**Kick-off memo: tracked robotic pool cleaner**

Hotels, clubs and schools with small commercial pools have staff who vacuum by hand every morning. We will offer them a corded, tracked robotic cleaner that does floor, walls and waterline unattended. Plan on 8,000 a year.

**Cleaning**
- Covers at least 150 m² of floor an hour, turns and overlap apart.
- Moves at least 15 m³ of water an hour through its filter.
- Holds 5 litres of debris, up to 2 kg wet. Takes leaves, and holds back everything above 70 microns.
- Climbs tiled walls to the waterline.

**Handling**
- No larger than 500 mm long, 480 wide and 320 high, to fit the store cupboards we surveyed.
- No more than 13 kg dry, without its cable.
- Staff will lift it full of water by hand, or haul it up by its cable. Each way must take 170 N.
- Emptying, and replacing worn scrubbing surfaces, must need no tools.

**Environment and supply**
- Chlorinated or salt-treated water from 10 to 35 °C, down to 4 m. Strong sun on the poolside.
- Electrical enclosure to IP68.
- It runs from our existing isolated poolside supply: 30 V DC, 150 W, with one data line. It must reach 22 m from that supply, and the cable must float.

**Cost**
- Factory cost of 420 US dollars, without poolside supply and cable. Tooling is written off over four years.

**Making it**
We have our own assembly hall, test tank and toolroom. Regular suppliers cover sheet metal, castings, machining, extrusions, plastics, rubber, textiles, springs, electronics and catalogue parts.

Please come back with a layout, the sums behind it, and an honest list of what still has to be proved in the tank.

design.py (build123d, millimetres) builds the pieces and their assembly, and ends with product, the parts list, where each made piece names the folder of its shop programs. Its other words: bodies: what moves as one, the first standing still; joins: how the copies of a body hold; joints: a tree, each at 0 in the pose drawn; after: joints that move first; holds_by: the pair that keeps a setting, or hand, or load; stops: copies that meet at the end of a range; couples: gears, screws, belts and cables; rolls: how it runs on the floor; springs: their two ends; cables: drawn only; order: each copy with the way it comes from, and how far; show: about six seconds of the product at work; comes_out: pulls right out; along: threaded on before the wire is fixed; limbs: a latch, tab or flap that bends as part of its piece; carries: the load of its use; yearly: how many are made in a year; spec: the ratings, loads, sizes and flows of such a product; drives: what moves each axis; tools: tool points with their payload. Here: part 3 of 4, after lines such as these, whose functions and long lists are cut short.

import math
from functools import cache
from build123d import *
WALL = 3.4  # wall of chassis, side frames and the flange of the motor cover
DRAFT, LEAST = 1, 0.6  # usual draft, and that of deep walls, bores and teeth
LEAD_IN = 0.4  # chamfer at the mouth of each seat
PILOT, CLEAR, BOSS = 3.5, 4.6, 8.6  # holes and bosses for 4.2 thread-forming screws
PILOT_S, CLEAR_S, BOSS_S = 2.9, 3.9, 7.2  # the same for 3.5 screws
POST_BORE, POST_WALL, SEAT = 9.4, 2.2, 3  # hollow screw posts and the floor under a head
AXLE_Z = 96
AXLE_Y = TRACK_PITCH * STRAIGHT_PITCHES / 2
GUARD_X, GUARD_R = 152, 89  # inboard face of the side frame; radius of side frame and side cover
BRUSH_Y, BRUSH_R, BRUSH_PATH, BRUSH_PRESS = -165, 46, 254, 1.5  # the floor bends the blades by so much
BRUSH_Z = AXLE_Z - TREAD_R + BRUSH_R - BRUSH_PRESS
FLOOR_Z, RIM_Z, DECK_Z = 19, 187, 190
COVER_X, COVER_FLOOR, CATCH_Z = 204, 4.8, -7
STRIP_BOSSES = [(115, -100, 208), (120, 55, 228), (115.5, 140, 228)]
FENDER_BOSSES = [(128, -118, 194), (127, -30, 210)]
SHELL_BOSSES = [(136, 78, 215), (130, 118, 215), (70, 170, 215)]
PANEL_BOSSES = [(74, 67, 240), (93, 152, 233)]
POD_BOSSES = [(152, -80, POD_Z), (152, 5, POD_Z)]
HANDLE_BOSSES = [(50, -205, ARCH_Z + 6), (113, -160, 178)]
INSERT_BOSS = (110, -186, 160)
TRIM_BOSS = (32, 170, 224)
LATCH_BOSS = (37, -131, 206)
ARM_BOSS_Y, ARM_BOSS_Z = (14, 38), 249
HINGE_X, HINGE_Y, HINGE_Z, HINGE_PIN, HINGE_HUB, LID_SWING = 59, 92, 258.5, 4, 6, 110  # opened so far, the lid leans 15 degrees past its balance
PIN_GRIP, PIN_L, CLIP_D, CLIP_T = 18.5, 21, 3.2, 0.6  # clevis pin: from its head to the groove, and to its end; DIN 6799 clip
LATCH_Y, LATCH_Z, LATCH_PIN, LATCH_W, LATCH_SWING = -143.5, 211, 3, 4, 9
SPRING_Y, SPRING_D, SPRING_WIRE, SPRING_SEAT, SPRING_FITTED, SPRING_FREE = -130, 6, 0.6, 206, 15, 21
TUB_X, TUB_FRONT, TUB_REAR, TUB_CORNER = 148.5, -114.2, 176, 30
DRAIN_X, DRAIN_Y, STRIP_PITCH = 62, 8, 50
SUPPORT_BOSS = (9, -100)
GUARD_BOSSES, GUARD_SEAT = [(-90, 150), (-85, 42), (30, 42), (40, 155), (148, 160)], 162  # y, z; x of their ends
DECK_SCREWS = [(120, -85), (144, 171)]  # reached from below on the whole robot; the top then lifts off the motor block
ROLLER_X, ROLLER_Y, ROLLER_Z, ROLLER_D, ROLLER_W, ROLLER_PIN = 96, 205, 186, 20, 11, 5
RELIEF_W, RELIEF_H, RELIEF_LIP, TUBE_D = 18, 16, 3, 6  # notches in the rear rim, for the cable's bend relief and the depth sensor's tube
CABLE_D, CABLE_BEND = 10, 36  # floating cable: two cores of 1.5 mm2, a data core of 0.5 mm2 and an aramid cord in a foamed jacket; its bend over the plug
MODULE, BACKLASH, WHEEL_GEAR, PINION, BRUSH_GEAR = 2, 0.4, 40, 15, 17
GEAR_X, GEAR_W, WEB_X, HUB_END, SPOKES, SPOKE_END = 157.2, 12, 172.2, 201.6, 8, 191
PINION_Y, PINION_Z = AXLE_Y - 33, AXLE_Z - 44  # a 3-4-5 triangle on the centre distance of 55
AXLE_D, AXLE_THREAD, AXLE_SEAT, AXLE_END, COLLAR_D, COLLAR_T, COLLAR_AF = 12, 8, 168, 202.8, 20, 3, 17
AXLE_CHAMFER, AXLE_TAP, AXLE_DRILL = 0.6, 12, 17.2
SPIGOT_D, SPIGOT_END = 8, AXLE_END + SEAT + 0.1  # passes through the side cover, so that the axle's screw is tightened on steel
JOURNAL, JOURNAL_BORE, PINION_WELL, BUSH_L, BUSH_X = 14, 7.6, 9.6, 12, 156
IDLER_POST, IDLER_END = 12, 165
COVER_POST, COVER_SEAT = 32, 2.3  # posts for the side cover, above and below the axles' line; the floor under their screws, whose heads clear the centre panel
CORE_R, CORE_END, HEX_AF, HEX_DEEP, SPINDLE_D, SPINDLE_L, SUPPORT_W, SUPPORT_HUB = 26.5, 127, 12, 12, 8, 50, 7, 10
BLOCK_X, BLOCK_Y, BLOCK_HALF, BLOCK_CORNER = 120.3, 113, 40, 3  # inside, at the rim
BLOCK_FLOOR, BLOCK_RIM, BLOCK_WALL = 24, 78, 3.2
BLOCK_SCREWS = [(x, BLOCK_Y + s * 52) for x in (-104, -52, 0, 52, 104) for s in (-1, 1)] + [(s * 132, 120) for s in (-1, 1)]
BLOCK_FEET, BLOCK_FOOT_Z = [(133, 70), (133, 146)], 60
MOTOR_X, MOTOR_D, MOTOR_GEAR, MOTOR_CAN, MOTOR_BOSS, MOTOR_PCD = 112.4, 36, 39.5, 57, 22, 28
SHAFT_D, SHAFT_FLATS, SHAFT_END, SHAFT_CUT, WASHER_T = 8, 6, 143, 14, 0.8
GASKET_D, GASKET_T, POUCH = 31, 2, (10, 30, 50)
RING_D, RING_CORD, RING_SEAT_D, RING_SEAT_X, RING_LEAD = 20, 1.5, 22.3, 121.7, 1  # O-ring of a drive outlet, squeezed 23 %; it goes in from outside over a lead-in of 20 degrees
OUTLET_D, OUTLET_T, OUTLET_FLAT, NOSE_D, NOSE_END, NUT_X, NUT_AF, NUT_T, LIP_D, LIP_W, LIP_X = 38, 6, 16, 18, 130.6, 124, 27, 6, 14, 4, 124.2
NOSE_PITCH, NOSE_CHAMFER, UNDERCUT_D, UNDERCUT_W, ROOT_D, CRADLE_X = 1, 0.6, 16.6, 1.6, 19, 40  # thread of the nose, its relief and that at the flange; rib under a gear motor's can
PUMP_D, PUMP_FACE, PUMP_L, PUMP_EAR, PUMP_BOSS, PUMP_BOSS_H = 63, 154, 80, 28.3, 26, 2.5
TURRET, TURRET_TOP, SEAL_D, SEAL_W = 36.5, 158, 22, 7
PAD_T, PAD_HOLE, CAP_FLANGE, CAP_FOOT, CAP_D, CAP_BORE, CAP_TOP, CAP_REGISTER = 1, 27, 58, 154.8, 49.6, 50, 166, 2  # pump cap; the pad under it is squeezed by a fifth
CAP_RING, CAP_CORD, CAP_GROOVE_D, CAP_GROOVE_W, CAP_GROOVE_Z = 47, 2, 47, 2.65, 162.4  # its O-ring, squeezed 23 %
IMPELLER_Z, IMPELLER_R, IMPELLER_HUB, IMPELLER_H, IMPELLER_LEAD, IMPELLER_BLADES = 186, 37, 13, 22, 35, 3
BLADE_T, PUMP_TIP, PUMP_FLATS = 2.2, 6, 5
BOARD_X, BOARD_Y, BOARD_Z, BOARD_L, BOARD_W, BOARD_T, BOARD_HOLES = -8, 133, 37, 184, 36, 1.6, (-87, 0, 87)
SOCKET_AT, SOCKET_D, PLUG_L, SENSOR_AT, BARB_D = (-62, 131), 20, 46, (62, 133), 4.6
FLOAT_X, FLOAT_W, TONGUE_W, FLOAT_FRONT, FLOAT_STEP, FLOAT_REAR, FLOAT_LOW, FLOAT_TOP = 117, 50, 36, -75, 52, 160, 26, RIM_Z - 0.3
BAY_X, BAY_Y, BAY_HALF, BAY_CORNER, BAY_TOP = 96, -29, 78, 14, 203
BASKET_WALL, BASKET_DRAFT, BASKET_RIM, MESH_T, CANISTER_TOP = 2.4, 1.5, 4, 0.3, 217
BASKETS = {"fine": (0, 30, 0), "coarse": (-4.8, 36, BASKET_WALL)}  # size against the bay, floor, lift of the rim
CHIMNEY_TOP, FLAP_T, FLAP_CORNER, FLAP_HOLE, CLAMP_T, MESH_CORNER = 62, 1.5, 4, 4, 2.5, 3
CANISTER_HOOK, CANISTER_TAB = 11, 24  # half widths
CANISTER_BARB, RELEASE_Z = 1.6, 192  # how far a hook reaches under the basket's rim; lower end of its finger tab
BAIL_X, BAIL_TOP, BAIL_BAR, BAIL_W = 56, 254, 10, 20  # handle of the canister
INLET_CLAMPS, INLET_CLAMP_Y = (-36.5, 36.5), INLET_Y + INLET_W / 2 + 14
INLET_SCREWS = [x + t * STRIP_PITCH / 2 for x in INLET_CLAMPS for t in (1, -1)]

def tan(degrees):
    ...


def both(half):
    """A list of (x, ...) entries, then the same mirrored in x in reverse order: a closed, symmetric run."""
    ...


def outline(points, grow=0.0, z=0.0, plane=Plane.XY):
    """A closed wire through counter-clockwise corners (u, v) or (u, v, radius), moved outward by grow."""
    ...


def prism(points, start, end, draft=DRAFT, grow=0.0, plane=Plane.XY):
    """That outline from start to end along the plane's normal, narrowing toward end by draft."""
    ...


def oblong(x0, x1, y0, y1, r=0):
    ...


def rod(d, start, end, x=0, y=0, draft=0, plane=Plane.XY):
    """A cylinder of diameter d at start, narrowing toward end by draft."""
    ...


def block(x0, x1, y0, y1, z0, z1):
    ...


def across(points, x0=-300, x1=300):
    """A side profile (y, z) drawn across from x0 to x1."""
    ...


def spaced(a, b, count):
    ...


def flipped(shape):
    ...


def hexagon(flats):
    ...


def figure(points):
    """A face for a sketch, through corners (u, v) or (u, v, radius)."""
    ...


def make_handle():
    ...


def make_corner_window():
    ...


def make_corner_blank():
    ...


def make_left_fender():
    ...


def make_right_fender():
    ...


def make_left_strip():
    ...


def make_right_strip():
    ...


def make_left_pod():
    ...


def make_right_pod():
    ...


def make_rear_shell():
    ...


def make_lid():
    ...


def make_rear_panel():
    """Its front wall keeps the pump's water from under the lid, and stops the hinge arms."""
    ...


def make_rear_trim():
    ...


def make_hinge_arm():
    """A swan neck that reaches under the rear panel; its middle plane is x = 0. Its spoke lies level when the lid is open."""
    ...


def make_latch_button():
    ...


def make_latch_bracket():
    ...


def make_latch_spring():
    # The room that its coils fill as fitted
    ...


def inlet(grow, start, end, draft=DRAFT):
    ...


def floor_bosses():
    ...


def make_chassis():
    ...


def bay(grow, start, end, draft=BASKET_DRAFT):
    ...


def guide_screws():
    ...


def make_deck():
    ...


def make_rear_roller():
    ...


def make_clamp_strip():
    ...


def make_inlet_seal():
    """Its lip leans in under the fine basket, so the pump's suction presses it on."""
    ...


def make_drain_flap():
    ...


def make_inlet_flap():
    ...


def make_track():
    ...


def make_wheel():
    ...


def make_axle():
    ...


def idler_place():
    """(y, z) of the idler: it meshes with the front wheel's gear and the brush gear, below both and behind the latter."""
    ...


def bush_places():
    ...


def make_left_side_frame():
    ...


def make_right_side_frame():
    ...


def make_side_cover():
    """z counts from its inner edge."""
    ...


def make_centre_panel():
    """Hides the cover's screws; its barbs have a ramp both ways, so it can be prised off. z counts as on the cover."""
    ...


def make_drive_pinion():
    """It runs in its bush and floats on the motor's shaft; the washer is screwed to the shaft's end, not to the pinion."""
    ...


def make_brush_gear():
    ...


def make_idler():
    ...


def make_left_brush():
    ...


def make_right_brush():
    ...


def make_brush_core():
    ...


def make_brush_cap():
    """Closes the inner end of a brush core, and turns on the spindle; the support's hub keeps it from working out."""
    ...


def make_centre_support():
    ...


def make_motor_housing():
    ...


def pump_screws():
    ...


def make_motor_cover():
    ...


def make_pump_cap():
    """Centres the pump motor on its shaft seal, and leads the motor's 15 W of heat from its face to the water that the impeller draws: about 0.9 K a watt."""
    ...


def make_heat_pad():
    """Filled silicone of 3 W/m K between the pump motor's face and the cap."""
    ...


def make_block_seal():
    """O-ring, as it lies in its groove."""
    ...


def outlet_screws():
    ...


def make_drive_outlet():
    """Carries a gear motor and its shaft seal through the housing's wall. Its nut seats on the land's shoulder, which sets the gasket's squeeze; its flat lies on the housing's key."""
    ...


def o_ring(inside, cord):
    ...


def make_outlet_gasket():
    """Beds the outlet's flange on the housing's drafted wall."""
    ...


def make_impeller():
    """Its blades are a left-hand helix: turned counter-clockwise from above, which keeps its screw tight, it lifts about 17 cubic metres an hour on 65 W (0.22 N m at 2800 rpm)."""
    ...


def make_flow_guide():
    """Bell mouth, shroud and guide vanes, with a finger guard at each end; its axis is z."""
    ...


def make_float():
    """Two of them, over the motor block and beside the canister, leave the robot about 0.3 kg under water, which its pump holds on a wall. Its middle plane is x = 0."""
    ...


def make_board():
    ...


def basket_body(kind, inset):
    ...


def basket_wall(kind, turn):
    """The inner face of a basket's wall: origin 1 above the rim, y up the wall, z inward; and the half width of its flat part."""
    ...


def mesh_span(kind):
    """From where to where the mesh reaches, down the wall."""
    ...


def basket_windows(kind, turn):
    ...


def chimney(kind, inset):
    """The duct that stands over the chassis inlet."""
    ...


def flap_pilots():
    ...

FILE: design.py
def basket(kind):
    rim = BAY_TOP + BASKETS[kind][2]
    with BuildPart() as frame:
        add([basket_body(kind, 0), bay(BASKET_RIM, rim + BASKET_WALL, rim)])
        add(basket_body(kind, BASKET_WALL), mode=Mode.SUBTRACT)
        add(chimney(kind, 0))
        add([chimney(kind, BASKET_WALL), *(w for turn in range(0, 360, 90) for w in basket_windows(kind, turn))], mode=Mode.SUBTRACT)
        if kind == "coarse":
            add([rod(BOSS_S, CHIMNEY_TOP - 1, CHIMNEY_TOP - 10, x, INLET_CLAMP_Y, LEAST) for x in INLET_SCREWS])
            add([inlet(0, CHIMNEY_TOP + 1, CHIMNEY_TOP - 3), *flap_pilots()], mode=Mode.SUBTRACT)
            add([block(s * (BAY_X + 2), s * (BAY_X + 6), BAY_Y - CANISTER_HOOK - 2, BAY_Y + CANISTER_HOOK + 2, rim - 1, rim + 4) for s in (1, -1)], mode=Mode.SUBTRACT)  # the cover's hooks pass here
    return frame.part


def make_fine_filter():
    return basket("fine")


def make_coarse_filter():
    return basket("coarse")


def mesh(kind, turn):
    half, (top, bottom) = basket_wall(kind, turn)[1], mesh_span(kind)
    with BuildPart() as cloth:
        with BuildSketch():
            with Locations((0, (top + bottom) / 2)):
                RectangleRounded(2 * half - 1, top - bottom, MESH_CORNER)
        extrude(amount=MESH_T)
    return cloth.part


def make_fine_side_mesh():
    return mesh("fine", 0)


def make_fine_end_mesh():
    return mesh("fine", 90)


def make_coarse_side_mesh():
    return mesh("coarse", 0)


def make_coarse_end_mesh():
    return mesh("coarse", 90)


def canister_cover_body(inset):
    """Its top falls a little from the handle to front and rear."""
    top, run = CANISTER_TOP - inset, BAY_HALF + 10
    roof = across([(BAY_Y - run, BAY_TOP), (BAY_Y + run, BAY_TOP), (BAY_Y + run, top - run * tan(LEAST)), (BAY_Y, top), (BAY_Y - run, top - run * tan(LEAST))])
    return bay(-1 - inset, BAY_TOP + 2 * BASKET_WALL - bool(inset), top + 1, 2) & roof


def canister_bail():
    """A bridge of H section across the cover, with room for four fingers."""
    def band(inset, start, end, draft):
        return prism([(-BAIL_X, CANISTER_TOP - 30), (BAIL_X, CANISTER_TOP - 30), (BAIL_X, BAIL_TOP, 18), (-BAIL_X, BAIL_TOP, 18)], start, end, draft, -inset, Plane.XZ)

    half = band(0, 0, BAIL_W / 2, DRAFT) - band(BAIL_BAR, 0, BAIL_W / 2, -DRAFT) - (band(2.4, 1.2, BAIL_W, -DRAFT) - band(BAIL_BAR - 2.4, 1.2, BAIL_W, DRAFT))
    return half.fuse(half.mirror(Plane.XZ)).split(Plane.XY.offset(CANISTER_TOP - 1), Keep.TOP).translate((0, BAY_Y, 0))


def canister_hook_windows():
    x = BAY_X + BASKET_RIM + 0.2
    return [prism(oblong(*sorted((s * (x - CANISTER_BARB - 1), s * x)), BAY_Y - CANISTER_HOOK - 0.5, BAY_Y + CANISTER_HOOK + 0.5), BAY_TOP - 0.1, 230, -LEAST) for s in (1, -1)]


def make_canister_cover():
    x, seat, barb = BAY_X + BASKET_RIM + 0.2, BAY_TOP + 2 * BASKET_WALL, BAY_X + BASKET_RIM - CANISTER_BARB
    with BuildPart() as cover:
        add([canister_cover_body(0), bay(-BASKET_WALL + BASKETS["coarse"][0] - 0.3, CANISTER_TOP - 1, seat - 4, DRAFT)])
        tab = prism(oblong(BAY_X - 8, x + 2, BAY_Y - CANISTER_TAB, BAY_Y + CANISTER_TAB), CANISTER_TOP + 0.2, CANISTER_TOP - BASKET_WALL)
        add([tab, flipped(tab)])
        add(canister_cover_body(BASKET_WALL) - (bay(-BASKET_WALL + BASKETS["coarse"][0] - 0.3, CANISTER_TOP - 1, seat - 5, DRAFT) - bay(-10, seat - 6, CANISTER_TOP, DRAFT)), mode=Mode.SUBTRACT)
        add(bay(-10, seat - 6, seat, DRAFT), mode=Mode.SUBTRACT)
        add([canister_bail(), *(prism(oblong(8 - BAY_X, BAY_X - 8, BAY_Y + y - 0.8, BAY_Y + y + 0.8), CANISTER_TOP - 1, seat - 1, LEAST) for y in (-CANISTER_HOOK, CANISTER_HOOK))])  # ribs lead its load to the hooks
        section = [(x + 0.4, RELEASE_Z), (x + 1.65, RELEASE_Z), (x + 1.95, CANISTER_TOP - 1), (x, CANISTER_TOP - 1), (x, BAY_TOP - 0.1), (barb, BAY_TOP - 0.1), (barb, BAY_TOP - 0.8), (x + 0.2, BAY_TOP - 4.6)]
        hook = Solid.extrude(Face(outline(section, 0, 0, Plane.XZ)), (0, -60, 0))
        hook &= prism(oblong(80, 120, BAY_Y - CANISTER_HOOK, BAY_Y + CANISTER_HOOK), CANISTER_TOP, RELEASE_Z - 1, LEAST)
        add([hook, flipped(hook)])
        add(canister_hook_windows(), mode=Mode.SUBTRACT)
        add([rod(2, CANISTER_TOP + 1, CANISTER_TOP - 4, s * (BAIL_X + 14), BAY_Y + y, DRAFT) for s in (1, -1) for y in (-40, 0, 40)], mode=Mode.SUBTRACT)  # the air leaves here as the robot sinks
    return cover.part


# ================================================================ bought parts
def screw(d, length, head, height, point=0.0):
    """A pan or button head screw; its origin is under the head and the shank points to -z."""
    tip = [(0, -length), (0.1 * d, -length), (d / 2, point - length)] if point else [(0, -length), (d / 2 - 0.4, -length), (d / 2, 0.4 - length)]
    with BuildPart() as part:
        with BuildSketch(Plane.XZ):
            add(figure([*tip, (d / 2, 0), (head / 2, 0), (head / 2, height, height * 0.55), (0, height)]))
        revolve(axis=Axis.Z)
        add([block(-w, w, -t, t, height * 0.35, height + 1) for w, t in ((0.5 * d, 0.11 * d), (0.11 * d, 0.5 * d))], mode=Mode.SUBTRACT)
    return part.part


def tapping(d, length):
    return screw(d, length, 1.9 * d, 0.83 * d, 0.8 * d)


def make_screw_4x16():
    return tapping(4.2, 16)


def make_screw_4x13():
    return tapping(4.2, 13)


def make_screw_3x13():
    return tapping(3.5, 13)


def make_board_screw():
    return tapping(2.9, 9.5)


def make_shaft_screw():
    return screw(3, 10, 5.6, 2.4)


def make_axle_screw():
    """Button head with a flange."""
    with BuildPart() as part:
        with BuildSketch(Plane.XZ):
            add(figure([(0, -10), (1.9, -10), (2.5, -9.4), (2.5, 0), (5.9, 0), (5.9, 1), (4.4, 1), (3.2, 2.75, 2), (0, 2.75)]))
        revolve(axis=Axis.Z)
        add(prism(hexagon(3), 3, 0.8, 0), mode=Mode.SUBTRACT)
    return part.part


def make_motor_screw():
    with BuildPart() as part:
        with BuildSketch(Plane.XZ):
            add(figure([(0, -12), (1.2, -12), (1.5, -11.7), (1.5, -1.86), (3.36, 0), (0, 0)]))
        revolve(axis=Axis.Z)
        add(prism(hexagon(2), 1, -1.3, 0), mode=Mode.SUBTRACT)
    return part.part


def ring(hole, outside, height):
    with BuildPart() as part:
        with BuildSketch():
            Circle(outside / 2)
            Circle(hole / 2, mode=Mode.SUBTRACT)
        extrude(amount=height)
    return part.part


def nut(thread, flats, height):
    with BuildPart() as part:
        with BuildSketch():
            RegularPolygon(flats / 2, 6, major_radius=False)
            Circle(thread / 2, mode=Mode.SUBTRACT)
        extrude(amount=height)
        with BuildSketch(Plane.XZ):
            add(figure([(0, 0), (flats / 2, 0), (flats * 0.6, 0.8), (flats * 0.6, height - 0.8), (flats / 2, height), (0, height)]))
        revolve(axis=Axis.Z, mode=Mode.INTERSECT)
    return part.part


def make_axle_nut():
    """With its nylon insert; it seats on z = 0."""
    with BuildPart() as part:
        add([nut(AXLE_THREAD, 13, 6.8), rod(12.2, 6.8, 9.2, draft=20) - rod(AXLE_THREAD, 6, 10)])
    return part.part


def pin(d, length):
    # A grooved pin without the ridges of its grooves, which stand 0.2 proud and lock it
    with BuildPart() as part:
        add(rod(d, 0, length))
        chamfer(part.edges().filter_by(GeomType.CIRCLE), 0.1 * d)
    return part.part


def make_hinge_pin():
    """Clevis pin with a groove for its clip; the head seats on z = 0."""
    r, groove = HINGE_PIN / 2, PIN_GRIP + CLIP_T + 0.05
    with BuildPart() as part:
        with BuildSketch(Plane.XZ):
            add(figure([(0, -PIN_L), (r - LEAD_IN, -PIN_L), (r, LEAD_IN - PIN_L), (r, -groove), (CLIP_D / 2, -groove), (CLIP_D / 2, -PIN_GRIP), (r, -PIN_GRIP), (r, 0), (r + 1, 0), (r + 1, 1, 0.4), (0, 1)]))
        revolve(axis=Axis.Z)
    return part.part


def make_hinge_clip():
    with BuildPart() as part:
        with BuildSketch():
            Circle(3.5)
            Circle(CLIP_D / 2, mode=Mode.SUBTRACT)
            Rectangle(4, 2.7, align=(Align.MIN, Align.CENTER), mode=Mode.SUBTRACT)
        extrude(amount=CLIP_T)
    return part.part


def bush(shaft):
    """Flanged plain bush; the flange seats on z = 0."""
    r = shaft / 2
    with BuildPart() as part:
        with BuildSketch(Plane.XZ):
            add(figure([(r, 1 - BUSH_L), (r + 0.6, 1 - BUSH_L), (r + 1, 1.8 - BUSH_L), (r + 1, 0), (r + 4, 0), (r + 4, 1), (r, 1)]))
        revolve(axis=Axis.Z)
    return part.part


def lip_seal(outside, width):
    r, h = SHAFT_D / 2, (outside - SHAFT_D) / 2
    section = [(0.93, 0), (1, 0.1), (1, 0.9), (0.93, 1), (0.76, 1), (0.72, 0.28), (0.34, 0.28), (0.36, 0.88), (0.23, 0.95), (0, 0.72), (0.18, 0.35), (0, 0.1), (0.2, 0)]
    with BuildPart() as seal:
        with BuildSketch(Plane.XZ):
            add(figure([(r + a * h, b * width) for a, b in section]))
        revolve(axis=Axis.Z)
    return seal.part


def make_gear_motor():
    """36 mm planetary gear motor; its face lies on z = 0."""
    end = -MOTOR_GEAR - MOTOR_CAN
    with BuildPart() as motor:
        with BuildSketch(Plane.XZ):
            add(figure([(0, end - 2), (5.7, end - 2), (5.7, end), (MOTOR_D / 2 - 0.1, end, 1), (MOTOR_D / 2 - 0.1, -MOTOR_GEAR), (MOTOR_D / 2, -MOTOR_GEAR), (MOTOR_D / 2, 0, 0.4), (MOTOR_BOSS / 2, 0), (MOTOR_BOSS / 2, 2.5), (0, 2.5)]))
        revolve(axis=Axis.Z)
        add([block(s * 11.8 - 0.25, s * 11.8 + 0.25, -1.6, 1.6, end - 6, end + 1) for s in (1, -1)])  # terminals
        add([rod(SHAFT_D + 0.2, 3, -7), *(rod(3, 1, -7, x, y) for x, y in outlet_screws())], mode=Mode.SUBTRACT)
    return motor.part


def make_gear_motor_shaft():
    end = SHAFT_END - MOTOR_X
    with BuildPart() as shaft:
        add(rod(SHAFT_D, -7, end))
        chamfer(shaft.edges().group_by(Axis.Z)[-1], 0.4)
        add([*(block(s * SHAFT_FLATS / 2, s * 6, -6, 6, end - SHAFT_CUT, end) for s in (1, -1)), rod(3, end, end - 11)], mode=Mode.SUBTRACT)
    return shaft.part


def make_pump_motor():
    """Flanged 63 mm brushless motor with its driver inside; its face lies on z = 0."""
    with BuildPart() as motor:
        with BuildSketch(Plane.XZ):
            add(figure([(0, -PUMP_L - 3), (11, -PUMP_L - 3), (12, -PUMP_L), (PUMP_D / 2, -PUMP_L, 3), (PUMP_D / 2, 0), (PUMP_BOSS / 2, 0), (PUMP_BOSS / 2, PUMP_BOSS_H, 0.5), (0, PUMP_BOSS_H)]))
        revolve(axis=Axis.Z)
        add([prism(oblong(20, PUMP_EAR * math.sqrt(2) + 4.6, -4.7, 4.7, 4.5), -4, 0, 0).rotate(Axis.Z, a) for a in range(45, 360, 90)])
        add([block(s * 15 - 3, s * 15 + 3, 17.6, 18.4, -PUMP_L - 7, 1 - PUMP_L) for s in (1, -1)])  # terminals
        add([rod(SHAFT_D + 0.2, 7, -20), *(rod(CLEAR, 1, -5, x, y - BLOCK_Y) for x, y in pump_screws())], mode=Mode.SUBTRACT)
    return motor.part


def make_pump_motor_shaft():
    step, end = IMPELLER_Z - PUMP_FACE, IMPELLER_Z + IMPELLER_H - 10 - PUMP_FACE
    with BuildPart() as shaft:
        with BuildSketch(Plane.XZ):
            add(figure([(0, -20), (SHAFT_D / 2, -20), (SHAFT_D / 2, step - 2.2), (PUMP_TIP / 2 + 0.3, step - 0.2), (PUMP_TIP / 2, step - 0.2), (PUMP_TIP / 2, end, 0.3), (0, end)]))
        revolve(axis=Axis.Z)
        add([*(block(s * PUMP_FLATS / 2, s * 5, -5, 5, step - 0.2, end) for s in (1, -1)), rod(3, end, end - 9)], mode=Mode.SUBTRACT)
    return shaft.part


def make_cable_plug():
    """Moulded on the floating cable, with a screw ring and a face seal; its origin is that of its socket."""
    with BuildPart() as plug:
        with BuildSketch(Plane.XZ):
            add(figure([(0, 12), (7.9, 12), (7.9, 15), (10.5, 15), (10.5, 5), (13, 5), (13, 20, 1), (10, 20), (9.5, 34, 3), (CABLE_D / 2 + 2, 38), (CABLE_D / 2 + 1.5, PLUG_L), (0, PLUG_L)]))
        revolve(axis=Axis.Z)
        add(block(-1.3, 1.3, 5.9, 8.5, 11, 15), mode=Mode.SUBTRACT)  # keyway
    return plug.part


def make_bend_relief():
    """Moulded on the floating cable; its groove slides down on to the chassis' rim. z runs along the cable, from the wall's outer face."""
    w, h, lip = RELIEF_W / 2, RELIEF_H / 2, RELIEF_LIP
    with BuildPart() as relief:
        add([block(-w, w, -h, h, -WALL - 0.3, 0.1), *(block(-w - lip, w + lip, -h - lip, h, z, z + 4) for z in (-WALL - 4.3, 0.1))])
        add(rod(CABLE_D + 5, 4, 28, draft=3))
        add([rod(CABLE_D + 9, z, z + 1.5) - rod(CABLE_D + 2, z, z + 1.5) for z in (8, 13, 18, 23)], mode=Mode.SUBTRACT)
        add(rod(CABLE_D, -10, 30), mode=Mode.SUBTRACT)
    return relief.part


def make_sensor_tube():
    """Leads the depth sensor to still water behind the robot, out of the pump's suction."""
    x, y = SENSOR_AT
    with BuildPart() as tube:
        with BuildLine() as way:
            FilletPolyline((x, y, BLOCK_RIM + WALL + 10), (x, y, RIM_Z - TUBE_D / 2), (x, TUB_REAR + 2, RIM_Z - TUBE_D / 2), radius=25)
        with BuildSketch(Plane(way.line @ 0, z_dir=way.line % 0)):
            Circle(TUBE_D / 2)
            Circle(TUBE_D / 2 - 1, mode=Mode.SUBTRACT)
        sweep(path=way.line)
    return tube.part


def make_depth_sensor():
    """M10 x 1 with its O-ring and a hose barb; it seats on z = 0."""
    with BuildPart() as sensor:
        add([rod(10, 0, -12), prism(hexagon(16), 0, 6, 0), rod(11, 6, 10), rod(4, 10, 15), rod(BARB_D, 15, 20, draft=6)])
        add(rod(2, 21, 7), mode=Mode.SUBTRACT)
    return sensor.part


def make_cable_socket():
    """Keyed three-pole socket, M20 x 1.5, with a face seal and a threaded barrel for the plug's ring; it seats on z = 0."""
    with BuildPart() as socket:
        with BuildSketch(Plane.XZ):
            add(figure([(0, -18), (6, -18), (8, -11), (SOCKET_D / 2, -11), (SOCKET_D / 2, 0), (13, 0), (13, 3), (10.5, 3), (10.5, 15), (0, 15)]))
        revolve(axis=Axis.Z)
        add(rod(16, 16, 4) - block(-1.2, 1.2, 6, 9, 0, 20), mode=Mode.SUBTRACT)
        add([rod(2, 3, 12, 4 * math.cos(a), 4 * math.sin(a)) for a in spaced(math.pi / 6, 1.5 * math.pi, 3)])
    return socket.part


def make_desiccant():
    with BuildPart() as pack:
        Box(*POUCH, align=(Align.MIN, Align.MIN, Align.MIN))
        fillet(pack.edges(), 4)
    return pack.part


# ================================================================ places
SIDES = (1, -1)  # the robot's left, then its right
BRUSH_RATIO, TRACK_RATIO = WHEEL_GEAR / BRUSH_GEAR, WHEEL_GEAR / PINION
IDLER_Y, IDLER_Z = idler_place()
FLAP_Z, COVER_TOP = FLOOR_Z - FLAP_T, BLOCK_RIM + WALL
PIN_HEAD_X, RELIEF_Z = HINGE_X + PIN_GRIP / 2, RIM_Z - RELIEF_H / 2 - 0.05
STANCE = Pos(0, 0, BRUSH_R - BRUSH_Z)  # the unbent blades just touch the floor; the robot's weight bends them, and it settles by BRUSH_PRESS on to its tracks


def side(s, y=0.0, z=AXLE_Z, x=0.0, turn=0.0):
    """A place on side s whose z points outward; turn counts from the rear toward the top on both sides."""
    return STANCE * Plane((s * x, y, z), x_dir=(0, s, 0), z_dir=(s, 0, 0)).location * Rot(0, 0, turn if s > 0 else 180 - turn)


def upward(x, y, z):
    """The place of a screw that goes in from below."""
    return STANCE * Pos(x, y, z) * Rot(180, 0, 0)


def meshing(driver, turn, teeth, follower, follower_teeth):
    """The angle at which a follower's first tooth stands when it meshes with the driver."""
    line = math.degrees(math.atan2(follower[1] - driver[1], follower[0] - driver[0]))
    return line + 180 + 180 / follower_teeth - (turn - line) * teeth / follower_teeth


PINION_TURN = meshing((AXLE_Y, AXLE_Z), 0, WHEEL_GEAR, (PINION_Y, PINION_Z), PINION)
IDLER_TURN = meshing((-AXLE_Y, AXLE_Z), 0, WHEEL_GEAR, (IDLER_Y, IDLER_Z), BRUSH_GEAR)
BRUSH_TURN = meshing((IDLER_Y, IDLER_Z), IDLER_TURN, BRUSH_GEAR, (BRUSH_Y, BRUSH_Z), BRUSH_GEAR)
AXLES = [(s, y) for s in SIDES for y in (AXLE_Y, -AXLE_Y)]  # left rear, left front, right rear, right front
DRAIN_SCREWS = floor_bosses()[2:]

if __name__ == "__main__":
    long_screw, short_screw, small_screw = make_screw_4x16(), make_screw_4x13(), make_screw_3x13()
    track, wheel, axle, cover, centre_panel = make_track(), make_wheel(), make_axle(), make_side_cover(), make_centre_panel()
    pinion, idler, brush_gear, core, cap = make_drive_pinion(), make_idler(), make_brush_gear(), make_brush_core(), make_brush_cap()
    motor, motor_shaft, outlet, gasket, drive_seal = make_gear_motor(), make_gear_motor_shaft(), make_drive_outlet(), make_outlet_gasket(), lip_seal(LIP_D, LIP_W)
    wheel_bush, gear_bush, axle_washer, axle_nut, idler_washer = bush(AXLE_D), bush(JOURNAL), ring(8.4, 16, 1.6), make_axle_nut(), ring(4.3, 16, 1.2)
    thin_nut, motor_screw, shaft_screw, axle_screw, board_screw = nut(NOSE_D, NUT_AF, NUT_T), make_motor_screw(), make_shaft_screw(), make_axle_screw(), make_board_screw()
    arm, hinge_pin, hinge_clip, roller, roller_pin, foam = make_hinge_arm(), make_hinge_pin(), make_hinge_clip(), make_rear_roller(), pin(ROLLER_PIN, 18), make_float()
    drain_flap, clamp_strip, outlet_ring, shaft_washer = make_drain_flap(), make_clamp_strip(), o_ring(RING_D, RING_CORD), ring(3.2, 9, WASHER_T)
    meshes = {(kind, turn): mesh(kind, turn) for kind in BASKETS for turn in (0, 90)}
    assembly = Compound(children=[
        STANCE * make_chassis(),  # Chassis-1
        STANCE * make_deck(),  # Deck-1
        STANCE * make_handle(),  # Handle-1
        STANCE * make_corner_window(),  # Corner window-1
        STANCE * make_corner_blank(),  # Corner blank-1
        STANCE * make_left_fender(),  # Left fender-1
        STANCE * make_right_fender(),  # Right fender-1
        STANCE * make_left_strip(),  # Left shoulder strip-1
        STANCE * make_right_strip(),  # Right shoulder strip-1
        STANCE * make_left_pod(),  # Left pod-1
        STANCE * make_right_pod(),  # Right pod-1
        STANCE * make_rear_shell(),  # Rear shell-1
        STANCE * make_rear_trim(),  # Rear trim-1
        STANCE * make_rear_panel(),  # Rear panel-1
        STANCE * make_lid(),  # Lid-1
        *[STANCE * Pos(s * HINGE_X, 0, 0) * arm for s in SIDES],  # Hinge arm
        *[side(s, HINGE_Y, HINGE_Z, PIN_HEAD_X) * hinge_pin for s in SIDES],  # Hinge pin
        *[side(s, HINGE_Y, HINGE_Z, PIN_HEAD_X - PIN_GRIP - CLIP_T, -90) * hinge_clip for s in SIDES],  # Hinge clip
        STANCE * make_latch_bracket(),  # Latch bracket-1
        STANCE * make_latch_button(),  # Latch button-1
        STANCE * Pos(0, SPRING_Y, SPRING_SEAT) * make_latch_spring(),  # Latch spring-1
        side(1, LATCH_Y, LATCH_Z, -6) * pin(LATCH_PIN, 12),  # Latch pin-1
        *[side(s, ROLLER_Y, ROLLER_Z, ROLLER_X) * roller for s in SIDES],  # Rear roller
        *[side(s, ROLLER_Y, ROLLER_Z, ROLLER_X - 9) * roller_pin for s in SIDES],  # Roller pin
        STANCE * Pos(*SOCKET_AT, COVER_TOP) * make_cable_socket(),  # Cable socket-1
        STANCE * Pos(*SOCKET_AT, BLOCK_RIM - 3) * nut(SOCKET_D, 24, 3),  # Socket nut-1
        STANCE * Pos(*SOCKET_AT, COVER_TOP) * make_cable_plug(),  # Cable plug-1
        STANCE * Plane((SOCKET_AT[0], TUB_REAR, RELIEF_Z), x_dir=(-1, 0, 0), z_dir=(0, 1, 0)).location * make_bend_relief(),  # Bend relief-1
        STANCE * make_inlet_seal(),  # Inlet seal-1
        *[STANCE * Pos(s * DRAIN_X, DRAIN_Y, FLAP_Z) * drain_flap for s in SIDES],  # Drain flap
        *[STANCE * Pos(s * DRAIN_X, DRAIN_Y, FLAP_Z - CLAMP_T) * clamp_strip for s in SIDES],  # Clamp strip
        side(1) * make_left_side_frame(),  # Left side frame-1
        side(-1, turn=180) * make_right_side_frame(),  # Right side frame-1
        *[side(s, y) * axle for s, y in AXLES],  # Stub axle
        *[side(s, y, x=AXLE_SEAT - 5.6) * axle_washer for s, y in AXLES],  # Axle washer
        *[side(s, y, x=AXLE_SEAT - 5.6) * Rot(180, 0, 0) * axle_nut for s, y in AXLES],  # Axle nut
        *[side(s, y) * wheel for s, y in AXLES],  # Wheel
        *[place * wheel_bush for s, y in AXLES for place in (side(s, y, x=WEB_X) * Rot(180, 0, 0), side(s, y, x=HUB_END))],  # Wheel bush
        *[side(s) * track for s in SIDES],  # Track
        *[side(s, x=COVER_X) * cover for s in SIDES],  # Side cover
        *[side(s, y, x=SPIGOT_END) * axle_screw for s, y in AXLES],  # Axle screw
        *[side(s, x=COVER_X) * centre_panel for s in SIDES],  # Centre panel
        *[side(s, y, AXLE_Z + z, BUSH_X) * gear_bush for s in SIDES for y, z in bush_places()],  # Gear bush
        *[side(s, PINION_Y, PINION_Z, turn=PINION_TURN) * pinion for s in SIDES],  # Drive pinion
        *[side(s, IDLER_Y, IDLER_Z, turn=IDLER_TURN) * idler for s in SIDES],  # Idler gear
        *[side(s, IDLER_Y, IDLER_Z, IDLER_END) * idler_washer for s in SIDES],  # Idler washer
        *[side(s, BRUSH_Y, BRUSH_Z, turn=BRUSH_TURN) * brush_gear for s in SIDES],  # Brush gear
        *[side(s, BRUSH_Y, BRUSH_Z, turn=BRUSH_TURN) * core for s in SIDES],  # Brush core
        *[side(s, BRUSH_Y, BRUSH_Z, turn=BRUSH_TURN) * cap for s in SIDES],  # Brush cap
        side(1, BRUSH_Y, BRUSH_Z, turn=BRUSH_TURN) * make_left_brush(),  # Left brush-1
        side(-1, BRUSH_Y, BRUSH_Z, turn=BRUSH_TURN) * make_right_brush(),  # Right brush-1
        STANCE * make_centre_support(),  # Centre support-1
        side(1, BRUSH_Y, BRUSH_Z, -SPINDLE_L / 2) * pin(SPINDLE_D, SPINDLE_L),  # Brush spindle-1
        STANCE * make_motor_housing(),  # Motor housing-1
        STANCE * make_motor_cover(),  # Motor cover-1
        STANCE * make_block_seal(),  # Housing O-ring-1
        *[side(s, PINION_Y, PINION_Z, MOTOR_X, 45 - 45 * s) * motor for s in SIDES],  # Track motor
        *[side(s, PINION_Y, PINION_Z, MOTOR_X, PINION_TURN) * motor_shaft for s in SIDES],  # Track motor shaft
        *[side(s, PINION_Y, PINION_Z, turn=-90) * outlet for s in SIDES],  # Drive outlet
        *[side(s, PINION_Y, PINION_Z, MOTOR_X + OUTLET_T) * Pos(x, y) * motor_screw for s in SIDES for x, y in outlet_screws()],  # Motor screw
        *[side(s, PINION_Y, PINION_Z, MOTOR_X + OUTLET_T) * gasket for s in SIDES],  # Outlet gasket
        *[side(s, PINION_Y, PINION_Z, RING_SEAT_X + RING_CORD / 2) * outlet_ring for s in SIDES],  # Outlet O-ring
        *[side(s, PINION_Y, PINION_Z, LIP_X) * drive_seal for s in SIDES],  # Drive seal
        *[side(s, PINION_Y, PINION_Z, NUT_X) * thin_nut for s in SIDES],  # Thin nut
        STANCE * Pos(0, BLOCK_Y, PUMP_FACE) * make_pump_motor(),  # Pump motor-1
        STANCE * Pos(0, BLOCK_Y, PUMP_FACE) * make_pump_motor_shaft(),  # Pump motor shaft-1
        STANCE * Pos(0, BLOCK_Y, PUMP_FACE) * make_heat_pad(),  # Heat pad-1
        STANCE * Pos(0, BLOCK_Y, 0) * make_pump_cap(),  # Pump cap-1
        STANCE * Pos(0, BLOCK_Y, CAP_GROOVE_Z) * o_ring(CAP_RING, CAP_CORD),  # Cap O-ring-1
        STANCE * Pos(0, BLOCK_Y, CAP_TOP - SEAL_W) * lip_seal(SEAL_D, SEAL_W),  # Pump seal-1
        STANCE * Pos(0, BLOCK_Y, 0) * make_impeller(),  # Impeller-1
        STANCE * Pos(0, BLOCK_Y, 0) * make_flow_guide(),  # Flow guide-1
        *[side(s, PINION_Y, PINION_Z, SHAFT_END) * shaft_washer for s in SIDES],  # Shaft washer
        *[side(s, PINION_Y, PINION_Z, SHAFT_END + WASHER_T) * shaft_screw for s in SIDES],  # Shaft screw
        STANCE * Pos(0, BLOCK_Y, IMPELLER_Z + IMPELLER_H - 10 + SEAT) * shaft_screw,  # Shaft screw-3
        STANCE * Pos(BOARD_X, BOARD_Y, BOARD_Z) * make_board(),  # Control board-1
        *[STANCE * Pos(BOARD_X + x, BOARD_Y, BOARD_Z + BOARD_T) * board_screw for x in BOARD_HOLES],  # Board screw
        STANCE * Pos(109.5, 122.1, BLOCK_FLOOR + BLOCK_WALL) * make_desiccant(),  # Desiccant pack-1
        STANCE * Pos(*SENSOR_AT, COVER_TOP) * make_depth_sensor(),  # Depth sensor-1
        STANCE * Pos(*SENSOR_AT, BLOCK_RIM - 4) * nut(10, 14, 4),  # Sensor nut-1
        STANCE * make_sensor_tube(),  # Sensor tube-1
        *[STANCE * Pos(s * FLOAT_X, 0, 0) * foam for s in SIDES],  # Float
        STANCE * make_fine_filter(),  # Fine filter-1
        STANCE * make_coarse_filter(),  # Coarse filter-1
        *[STANCE * basket_wall("fine", turn)[0].location * meshes["fine", 0] for turn in (0, 180)],  # Fine side mesh
        *[STANCE * basket_wall("fine", turn)[0].location * meshes["fine", 90] for turn in (90, 270)],  # Fine end mesh
        *[STANCE * basket_wall("coarse", turn)[0].location * meshes["coarse", 0] for turn in (0, 180)],  # Coarse side mesh
        *[STANCE * basket_wall("coarse", turn)[0].location * meshes["coarse", 90] for turn in (90, 270)],  # Coarse end mesh
        STANCE * Pos(0, INLET_CLAMP_Y, CHIMNEY_TOP) * Rot(0, 0, 180) * make_inlet_flap(),  # Inlet flap-1
        *[STANCE * Pos(x, INLET_CLAMP_Y, CHIMNEY_TOP + FLAP_T) * clamp_strip for x in INLET_CLAMPS],  # Clamp strip
        STANCE * make_canister_cover(),  # Canister cover-1
        *[STANCE * Pos(x, y, COVER_TOP) * long_screw for x, y in BLOCK_SCREWS],  # Long screw
        *[upward(x, y, BLOCK_FOOT_Z - SEAT) * long_screw for x, y in both(BLOCK_FEET)],  # Long screw
        *[side(s, y, z, GUARD_SEAT + SEAT) * long_screw for s in SIDES for y, z in GUARD_BOSSES],  # Long screw
        *[side(s, 0, AXLE_Z + t * COVER_POST, AXLE_END + COVER_SEAT) * long_screw for s in SIDES for t in (1, -1)],  # Long screw
        *[upward(x, y, PUMP_FACE - 4) * long_screw for x, y in pump_screws()],  # Long screw
        *[upward(x, y, z - SEAT) * short_screw for x, y, z in both([*HANDLE_BOSSES, INSERT_BOSS])],  # Short screw

        *[upward(x, y, z - SEAT) * short_screw for bosses in (FENDER_BOSSES, SHELL_BOSSES, POD_BOSSES, STRIP_BOSSES, PANEL_BOSSES) for x, y, z in both(bosses)],  # Short screw
        *[upward(x, y, RIM_Z - SEAT) * short_screw for x, y in [*guide_screws(), *both(DECK_SCREWS)]],  # Short screw
        *[side(s, IDLER_Y, IDLER_Z, IDLER_END + 1.2) * short_screw for s in SIDES],  # Short screw
        *[upward(x, y, FLAP_Z - CLAMP_T) * small_screw for x, y in [*DRAIN_SCREWS, *both([SUPPORT_BOSS])]],  # Small screw
        *[STANCE * Pos(x, INLET_CLAMP_Y, CHIMNEY_TOP + FLAP_T + CLAMP_T) * small_screw for x in INLET_SCREWS],  # Small screw
        *[upward(x, y, z - SEAT) * small_screw for x, y, z in both([LATCH_BOSS]) + both([(HINGE_X, y, ARM_BOSS_Z) for y in ARM_BOSS_Y]) + both([TRIM_BOSS])],  # Small screw
        *[side(s, BRUSH_Y, BRUSH_Z, CORE_END - HEX_DEEP + SEAT) * small_screw for s in SIDES],  # Small screw
    ])


# ================================================================ product
def copies(name, first, last=None):
    return [f"{name}-{k}" for k in range(first, (last or first) + 1)]


def placed(x, y, z):
    return [x, y, z + STANCE.position.Z]


def made(material, finish, **more):
    return {"material": material, "finish": finish, **more}


def thread(male, d, pitch, start, end, x=0, y=0):
    return {"male": male, "d": d, "pitch": pitch, "from": [x, y, start], "to": [x, y, end]}


def put(names, way=(0, 0, 1), travel=60):
    return {"put": [names] if isinstance(names, str) else names, "from": list(way), "travel": travel}


ORANGE, GREY, BLACK, WHITE = "#ff7a0a plastic", "#74767b plastic", "#262627 plastic", "#e4e2da plastic"
UP, DOWN = (0, 0, 1), (0, 0, -1)
TRACK_MOTOR = "planetary gear motor 36 mm, 24 V, 60 rpm, 3 N m, 1.3 A, with a 30 mm hard-chromed stainless shaft, tapped, with two flats"
PUMP_MOTOR = "brushless DC pump motor 63 mm with built-in driver and thermal cut-out, 24 to 36 V, 90 W input, limited to 3.2 A, 2800 rpm, 0.24 N m, two ball bearings, hard-chromed stainless shaft"
MADE = {
    "Chassis": made("PP-GF30", BLACK), "Deck": made("PP-GF30", "#4b4d52 plastic"), "Handle": made("ASA", ORANGE),
    "Corner window": made("PC", WHITE), "Corner blank": made("ASA", ORANGE), "Left fender": made("ASA", GREY), "Right fender": made("ASA", GREY),
    "Left shoulder strip": made("ASA", ORANGE), "Right shoulder strip": made("ASA", ORANGE), "Left pod": made("ASA", ORANGE), "Right pod": made("ASA", ORANGE),
    "Rear shell": made("ASA", GREY), "Rear trim": made("ASA", ORANGE), "Rear panel": made("ASA", GREY), "Lid": made("ASA", GREY),
    "Hinge arm": made("PBT-GF30", BLACK), "Latch bracket": made("acetal (POM)", BLACK), "Latch button": made("ASA", "#1646c8 plastic"),
    "Latch spring": made("stainless steel 316", "stainless steel"), "Rear roller": made("acetal (POM)", BLACK),
    "Drain flap": made("rubber EPDM", "black rubber"), "Inlet flap": made("rubber EPDM", "black rubber"), "Inlet seal": made("rubber EPDM", "black rubber"), "Clamp strip": made("acetal (POM)", BLACK),
    "Left side frame": made("PP-GF30", BLACK), "Right side frame": made("PP-GF30", BLACK),
    "Stub axle": made("stainless steel 316", "stainless steel", threads=[thread(True, AXLE_THREAD, 1.25, GUARD_X - 1, AXLE_SEAT - 4), thread(False, 5, 0.8, SPIGOT_END, SPIGOT_END - AXLE_TAP)]),
    "Wheel": made("acetal (POM)", "#3a3a3c plastic"), "Track": made("rubber EPDM", "black rubber"), "Side cover": made("ASA", "#303031 plastic"), "Centre panel": made("ASA", "#303031 plastic"),
    "Drive pinion": made("acetal (POM)", WHITE), "Idler gear": made("acetal (POM)", WHITE), "Brush gear": made("acetal (POM)", WHITE),
    "Brush core": made("PP", BLACK), "Brush cap": made("acetal (POM)", BLACK), "Left brush": made("TPE", "#9a9b9d plastic"), "Right brush": made("TPE", "#9a9b9d plastic"),
    "Centre support": made("acetal (POM)", "#8c8d8f plastic"),
    "Motor housing": made("PP-GF30", BLACK), "Motor cover": made("PP-GF30", BLACK),
    "Pump cap": made("stainless steel 316", "stainless steel"), "Heat pad": made("silicone", "grey rubber"),
    "Drive outlet": made("stainless steel 316", "stainless steel", threads=[thread(True, NOSE_D, NOSE_PITCH, NUT_X + UNDERCUT_W, NOSE_END)]),
    "Outlet gasket": made("rubber EPDM", "black rubber"), "Impeller": made("PP-GF30", BLACK), "Flow guide": made("PP-GF30", BLACK),
    "Control board": made("FR4", "green"), "Float": made("foam", "white foam"),
    "Fine filter": made("ABS", "#55575c plastic"), "Coarse filter": made("ABS", "#8c8d8f plastic"), "Canister cover": made("PP", "#55575c plastic"),
    "Fine side mesh": made("fabric", "white"), "Fine end mesh": made("fabric", "white"),  # woven polyester, 60 micron; drawn as plain sheet
    "Coarse side mesh": made("fabric", "white"), "Coarse end mesh": made("fabric", "white")}  # woven polyester, 150 micron; drawn as plain sheet
STAINLESS = {"material": "stainless steel 316", "finish": "stainless steel"}
BUSH = {"material": "acetal (POM)", "finish": "dark grey plastic", "grams": 1}
SEAL = {"material": "rubber FKM", "finish": "brown rubber"}
EPDM = {"material": "rubber EPDM", "finish": "black rubber"}
BOUGHT = {
    **{name: {"bought": size, **STAINLESS} for name, size in {
        "Long screw": "TAPPING 4.2x16", "Short screw": "TAPPING 4.2x13", "Small screw": "TAPPING 3.5x13", "Board screw": "TAPPING 2.9x9.5", "Shaft screw": "ISO7045 M3x10",
        "Motor screw": "ISO10642 M3x12", "Axle washer": "ISO7089 M8", "Axle nut": "ISO7040 M8", "Hinge clip": "DIN6799 3.2"}.items()},  # the M3 screws have a nylon locking patch
    "Axle screw": {"bought": "flanged button head screw M5 x 10 with nylon locking patch, A4", **STAINLESS, "grams": 2.9, "threads": [thread(True, 5, 0.8, 0, -10)]},
    "Hinge pin": {"bought": "clevis pin 4 x 21, grooved for an E-clip, A4", **STAINLESS, "grams": 2.3},
    "Shaft washer": {"bought": "large washer ISO7093 M3, 9 x 0.8, A4", **STAINLESS, "grams": 0.4},
    "Latch pin": {"bought": "grooved pin 3 x 12, knurled at one end (ISO 8741), A4", **STAINLESS, "grams": 0.7},
    "Roller pin": {"bought": "grooved pin 5 x 18, knurled at one end (ISO 8741), A4", **STAINLESS, "grams": 2.8},
    "Brush spindle": {"bought": "grooved pin 8 x 50, knurled in its middle third (ISO 8742), A4", **STAINLESS, "grams": 20},
    "Idler washer": {"bought": "large washer 4.3 x 16 x 1.2, A4", **STAINLESS, "grams": 1.8},
    "Thin nut": {"bought": "thin panel nut M18 x 1, hexagon 27, 6 high, A4", **STAINLESS, "grams": 18, "threads": [thread(False, NOSE_D, NOSE_PITCH, 0, NUT_T)]},
    "Wheel bush": {"bought": "flanged plain bush 12 x 14 x 12, flange 20, acetal", **BUSH},
    "Gear bush": {"bought": "flanged plain bush 14 x 16 x 12, flange 22, UHMW polyethylene", **BUSH, "material": "HDPE"},
    "Drive seal": {"bought": "rotary shaft seal 8 x 14 x 4, twin lips with grease between, FKM, stainless spring, to 1 bar", **SEAL, "grams": 1.2},
    "Pump seal": {"bought": "rotary shaft seal 8 x 22 x 7, twin lips with grease between, FKM, stainless spring, to 1 bar", **SEAL, "grams": 5.1},
    "Housing O-ring": {"bought": "O-ring 202.8 x 3.53 (AS568-266), EPDM 60", **EPDM, "grams": 7},
    "Outlet O-ring": {"bought": "ORING 20x1.5", **EPDM}, "Cap O-ring": {"bought": "ORING 47x2", **EPDM},
    "Track motor": {"bought": TRACK_MOTOR, "material": "steel and zinc", "finish": "grey zinc steel", "grams": 440, "threads": [thread(False, 3, 0.5, 0, -7, x, y) for x, y in outlet_screws()]},
    "Track motor shaft": {"bought": TRACK_MOTOR, **STAINLESS, "grams": 14, "threads": [thread(False, 3, 0.5, SHAFT_END - MOTOR_X, SHAFT_END - MOTOR_X - 11)]},
    "Pump motor": {"bought": PUMP_MOTOR, "material": "zinc steel", "finish": "grey zinc steel", "grams": 1100},
    "Pump motor shaft": {"bought": PUMP_MOTOR, **STAINLESS, "grams": 25, "threads": [thread(False, 3, 0.5, IMPELLER_Z + IMPELLER_H - 10 - PUMP_FACE, IMPELLER_Z + IMPELLER_H - 19 - PUMP_FACE)]},
    "Depth sensor": {"bought": "pressure and temperature sensor 2 bar, 3.3 V, I2C, M10 x 1 bulkhead with O-ring and 4 mm hose barb", **STAINLESS, "grams": 16, "threads": [thread(True, 10, 1, 0, -12)]},
    "Sensor nut": {"bought": "thin nut M10 x 1, A4", **STAINLESS, "grams": 3, "threads": [thread(False, 10, 1, 0, 4)]},
    "Sensor tube": {"bought": "silicone tube 4 x 6, 130 long", "material": "silicone", "finish": "white rubber", "grams": 2.4},
    "Cable socket": {"bought": "DC power socket, keyed panel connector, 3 poles, 60 V, 15 A, IP68 to 5 bar, M20 x 1.5, with face seal, potted leads and VH plug", "material": "pa6", "finish": "black plastic", "grams": 18,
                     "threads": [thread(True, SOCKET_D, 1.5, 0, -11), thread(True, 21, 1, 3, 15)]},
    "Socket nut": {"bought": "lock nut M20 x 1.5, nylon", "material": "pa6", "finish": "black plastic", "grams": 1.5, "threads": [thread(False, SOCKET_D, 1.5, 0, 3)]},
    "Cable plug": {"bought": "DC power plug of the floating cable, keyed, 3 poles, 60 V, 15 A, IP68, with screw ring", "material": "pa6", "finish": "black plastic", "grams": 22, "threads": [thread(False, 21, 1, 5, 15)]},
    "Bend relief": {"bought": "slide-in strain relief of the floating cable, moulded on its aramid core, for 10 mm cable, 300 N", "material": "TPU", "finish": "black plastic", "grams": 8},
    "Desiccant pack": {"bought": "silica gel pouch 10 g", "material": "fabric", "finish": "white", "grams": 10}}


def running_gear(k, hand):
    """Bodies, joints, couples and drive of side k: 1 is the left, 2 the right."""
    s, low, rear, front = SIDES[k - 1], hand.lower(), 2 * k - 1, 2 * k
    bodies = {
        f"{low} rear wheel": [f"Wheel-{rear}", *copies("Wheel bush", 2 * rear - 1, 2 * rear)],
        f"{low} front wheel": [f"Wheel-{front}", *copies("Wheel bush", 2 * front - 1, 2 * front)],
        f"{low} pinion": [f"Drive pinion-{k}", f"Track motor shaft-{k}", f"Shaft washer-{k}", f"Shaft screw-{k}"],
        f"{low} idler": [f"Idler gear-{k}"],
        f"{low} brush": [f"{hand} brush-1", f"Brush core-{k}", f"Brush cap-{k}", f"Brush gear-{k}", f"Small screw-{18 + k}"],
        f"{low} roller": [f"Rear roller-{k}"]}
    axes = [("track", "rear wheel", 187, AXLE_Y, AXLE_Z), ("front wheel", "front wheel", 187, -AXLE_Y, AXLE_Z), ("pinion", "pinion", 150, PINION_Y, PINION_Z),
            ("idler", "idler", 160, IDLER_Y, IDLER_Z), ("brush", "brush", 80, BRUSH_Y, BRUSH_Z), ("roller", "roller", ROLLER_X, ROLLER_Y, ROLLER_Z)]
    joints = [{"name": f"{low} {name}", "type": "hinge", "on": "frame", "moves": f"{low} {body}", "at": placed(s * x, y, z), "axis": [1, 0, 0]} for name, body, x, y, z in axes]
    couples = [
        {"follows": f"{low} pinion", "drive": f"{low} track", "ratio": -TRACK_RATIO, "between": [f"Drive pinion-{k}", f"Wheel-{rear}"]},
        {"follows": f"{low} front wheel", "drive": f"{low} track", "between": [f"Wheel-{front}", f"Wheel-{rear}"], "belt": f"Track-{k}"},
        {"follows": f"{low} idler", "drive": f"{low} front wheel", "ratio": -BRUSH_RATIO, "between": [f"Idler gear-{k}", f"Wheel-{front}"]},
        {"follows": f"{low} brush", "drive": f"{low} idler", "ratio": -1, "between": [f"Brush gear-{k}", f"Idler gear-{k}"]}]
    # The motor gives 1.2 N m in steady work, and 2 N m at its bridge's current limit, which spares the acetal teeth; the open gears pass on 90 %.
    drive = {"joint": f"{low} track", "by": [f"Track motor-{k}", f"Track motor shaft-{k}"], "rated": 2.9, "peak": 4.8, "speed": 60 * 6 / TRACK_RATIO}
    return bodies, joints, couples, [drive]


def drive_steps(k):
    s = SIDES[k - 1]
    out = (s, 0, 0)
    return [{"group": f"drive {k}", "steps": [{"put": [f"Track motor-{k}", f"Track motor shaft-{k}"]}, put(f"Drive outlet-{k}", out), put(copies("Motor screw", 4 * k - 3, 4 * k), out, 30),
                                              put(f"Drive seal-{k}", out, 30), put(f"Outlet gasket-{k}", out, 40)]},
            {"put": [f"@drive {k}"], "path": [[-23.5 * s, 0, 0], [0, 0, 70]]}, put(f"Outlet O-ring-{k}", out, 30), put(f"Thin nut-{k}", out, 30)]


def side_steps(k, hand):
    s, pair = SIDES[k - 1], (2 * k - 1, 2 * k)
    out, inward = (s, 0, 0), (-s, 0, 0)
    steps = [{"group": f"side frame {k}", "steps": [{"put": [f"{hand} side frame-1"]}, put(copies("Gear bush", *pair), out, 30), put(copies("Stub axle", *pair), out, 40), put(copies("Axle washer", *pair), inward, 30),
                                                    put(copies("Axle nut", *pair), inward, 30), put(f"Idler gear-{k}", out, 30), put(f"Idler washer-{k}", out, 30), put(f"Short screw-{38 + k}", out, 30)]},
             put(f"@side frame {k}", out), put(copies("Long screw", 12 + 5 * k, 16 + 5 * k), out, 30), put(f"Drive pinion-{k}", out), put(f"Shaft washer-{k}", out, 40), put(f"Shaft screw-{k}", out, 40),
             put(f"Brush gear-{k}", out, 70), put(f"Small screw-{18 + k}", out, 70)]
    for n in pair:
        steps += [{"group": f"wheel {n}", "steps": [{"put": [f"Wheel-{n}"]}, put(f"Wheel bush-{2 * n - 1}", inward, 30), put(f"Wheel bush-{2 * n}", out, 30)]}, put(f"@wheel {n}", out)]
    return [*steps, put(f"Track-{k}", out), put(f"Side cover-{k}", out, 30), put(copies("Axle screw", *pair) + copies("Long screw", 25 + 2 * k, 26 + 2 * k), out, 30), put(f"Centre panel-{k}", out, 30)]


def shell_steps(names, screws, travel=60):
    """A shell is set in its nests and screwed from below before the next comes."""
    return [put(names, UP, travel), put(screws, DOWN, 70)]


def basket_steps(kind):
    inward = [("side", 1, (-1, 0, 0)), ("side", 2, (1, 0, 0)), ("end", 1, (0, -1, 0)), ("end", 2, (0, 1, 0))]
    return [{"put": [f"{kind} filter-1"]}, *({"put": [f"{kind} {wall} mesh-{n}"], "path": [[2 * v for v in way], [0, 0, 190]]} for wall, n, way in inward)]


def wire(d, colour, *points):
    return {"d": d, "finish": f"{colour} rubber", "through": [["frame", placed(*at), list(way)] for at, way in points]}


# Sockets on the board: x of the first pole, pitch, poles.
SOCKETS = {"supply": (-82, 3.96, 3), "right motor": (-44, 3.96, 2), "pump": (-24, 5, 2), "left motor": (22, 3.96, 2), "sensor": (59, 2, 4)}
SOCKET_Y = BOARD_Y - 11


def pole(name, k):
    return (SOCKETS[name][0] + k * SOCKETS[name][1], SOCKET_Y, BOARD_Z + BOARD_T), DOWN


LEFT, RIGHT = running_gear(1, "Left"), running_gear(2, "Right")
TERMINAL_X, TERMINAL_Z = MOTOR_X - MOTOR_GEAR - MOTOR_CAN - 6, PUMP_FACE - PUMP_L - 7
CANISTER = ["Fine filter-1", "Coarse filter-1", "Canister cover-1", "Inlet flap-1", *copies("Clamp strip", 3, 4), *copies("Small screw", 7, 10),
            *(f"{kind} {wall} mesh-{n}" for kind in ("Fine", "Coarse") for wall in ("side", "end") for n in (1, 2))]

product = {
    "name": "Tracked robotic pool cleaner",
    "yearly": 8000,
    "pieces": {**{name: {"folder": name.lower().replace(" ", "_"), **piece} for name, piece in MADE.items()}, **BOUGHT},
    "bodies": {"frame": ["Chassis-1"], **LEFT[0], **RIGHT[0], "impeller": ["Impeller-1", "Pump motor shaft-1", "Shaft screw-3"],
               "lid": ["Lid-1", *copies("Hinge arm", 1, 2), "Latch bracket-1", "Latch pin-1", "Latch spring-1", *copies("Small screw", 11, 16)],
               "latch": ["Latch button-1"], "canister": CANISTER},
    # The bushes' flanges, the seals' shoulders and the pins' grooves hold what is pressed; the brush skins are wraps hooked in a dovetail of their cores
    "joins": [*([f"Wheel bush-{n}", f"Wheel-{(n + 1) // 2}", "press"] for n in range(1, 9)),
              *([f"Gear bush-{n}", ("Left side frame-1", "Right side frame-1")[n > 2], "press"] for n in range(1, 5)),
              *(join for k, hand in ((1, "Left"), (2, "Right")) for join in (
                  [f"Drive seal-{k}", f"Drive outlet-{k}", "press"], [f"Hinge clip-{k}", f"Hinge pin-{k}", "snap"], [f"Roller pin-{k}", "Chassis-1", "press"],
                  [f"Brush cap-{k}", f"Brush core-{k}", "press"], [f"{hand} brush-1", f"Brush core-{k}", "press"], [f"Centre panel-{k}", f"Side cover-{k}", "snap"])),
              ["Pump seal-1", "Pump cap-1", "press"], ["Inlet seal-1", "Chassis-1", "press"], ["Sensor tube-1", "Depth sensor-1", "press"],
              ["Latch pin-1", "Latch bracket-1", "press"], ["Brush spindle-1", "Centre support-1", "press"],
              ["Canister cover-1", "Fine filter-1", "snap"], *([name, "Motor cover-1", "press"] for name in copies("Float", 1, 2)),
              *([f"{kind} {wall} mesh-{n}", f"{kind} filter-1", "glue"] for kind in ("Fine", "Coarse") for wall in ("side", "end") for n in (1, 2))],
    "joints": [*LEFT[1], *RIGHT[1],
               {"name": "impeller", "type": "hinge", "on": "frame", "moves": "impeller", "at": placed(0, BLOCK_Y, IMPELLER_Z), "axis": [0, 0, 1]},
               {"name": "lid", "type": "hinge", "on": "frame", "moves": "lid", "at": placed(0, HINGE_Y, HINGE_Z), "axis": [-1, 0, 0], "range": [0, LID_SWING], "after": {"latch": LATCH_SWING}, "holds_by": "hand"},
               {"name": "latch", "type": "hinge", "on": "lid", "moves": "latch", "at": placed(0, LATCH_Y, LATCH_Z), "axis": [-1, 0, 0], "range": [0, LATCH_SWING]},
               {"name": "canister", "type": "slide", "on": "frame", "moves": "canister", "at": placed(0, BAY_Y, BAY_TOP), "axis": [0, 0, 1], "range": [0, 260], "comes_out": True, "holds_by": "hand", "after": {"latch": LATCH_SWING, "lid": LID_SWING}}],
    "stops": [{"joint": "lid", "at": 0, "between": ["Lid-1", "Deck-1"]}, {"joint": "lid", "at": LID_SWING, "between": ["Hinge arm-1", "Rear panel-1"]},
              {"joint": "latch", "at": 0, "between": ["Latch button-1", "Latch bracket-1"]}, {"joint": "latch", "at": LATCH_SWING, "between": ["Latch button-1", "Latch bracket-1"]},
              {"joint": "canister", "at": 0, "between": ["Fine filter-1", "Deck-1"]}],
    "couples": [*LEFT[2], *RIGHT[2]],
    "drives": [*LEFT[3], *RIGHT[3], {"joint": "impeller", "by": ["Pump motor-1", "Pump motor shaft-1"], "rated": 0.24, "peak": 0.3, "speed": 2800 * 6}],
    "tools": [{"on": "Coarse filter-1", "at": placed(0, BAY_Y, 110), "payload_kg": 2}],
    "rolls": {"along": [0, -1, 0], "wheels": [["left track", "Wheel-1"], ["right track", "Wheel-3"]]},
    # The drain flaps are held shut by the pump's suction and fall open when the robot is lifted out; only the inlet flap is given a hinge
    "limbs": [{"name": "inlet flap", "of": "Inlet flap-1", "box": [[-90, 6, -1], [90, 60, 3]], "at": placed(0, INLET_CLAMP_Y - 6, CHIMNEY_TOP + FLAP_T), "axis": [-1, 0, 0], "range": [0, 60]}],
    "springs": [{"copy": "Latch spring-1", "from": ["lid", placed(0, SPRING_Y, SPRING_SEAT)], "to": ["latch", placed(0, SPRING_Y, SPRING_SEAT + SPRING_FITTED)]}],
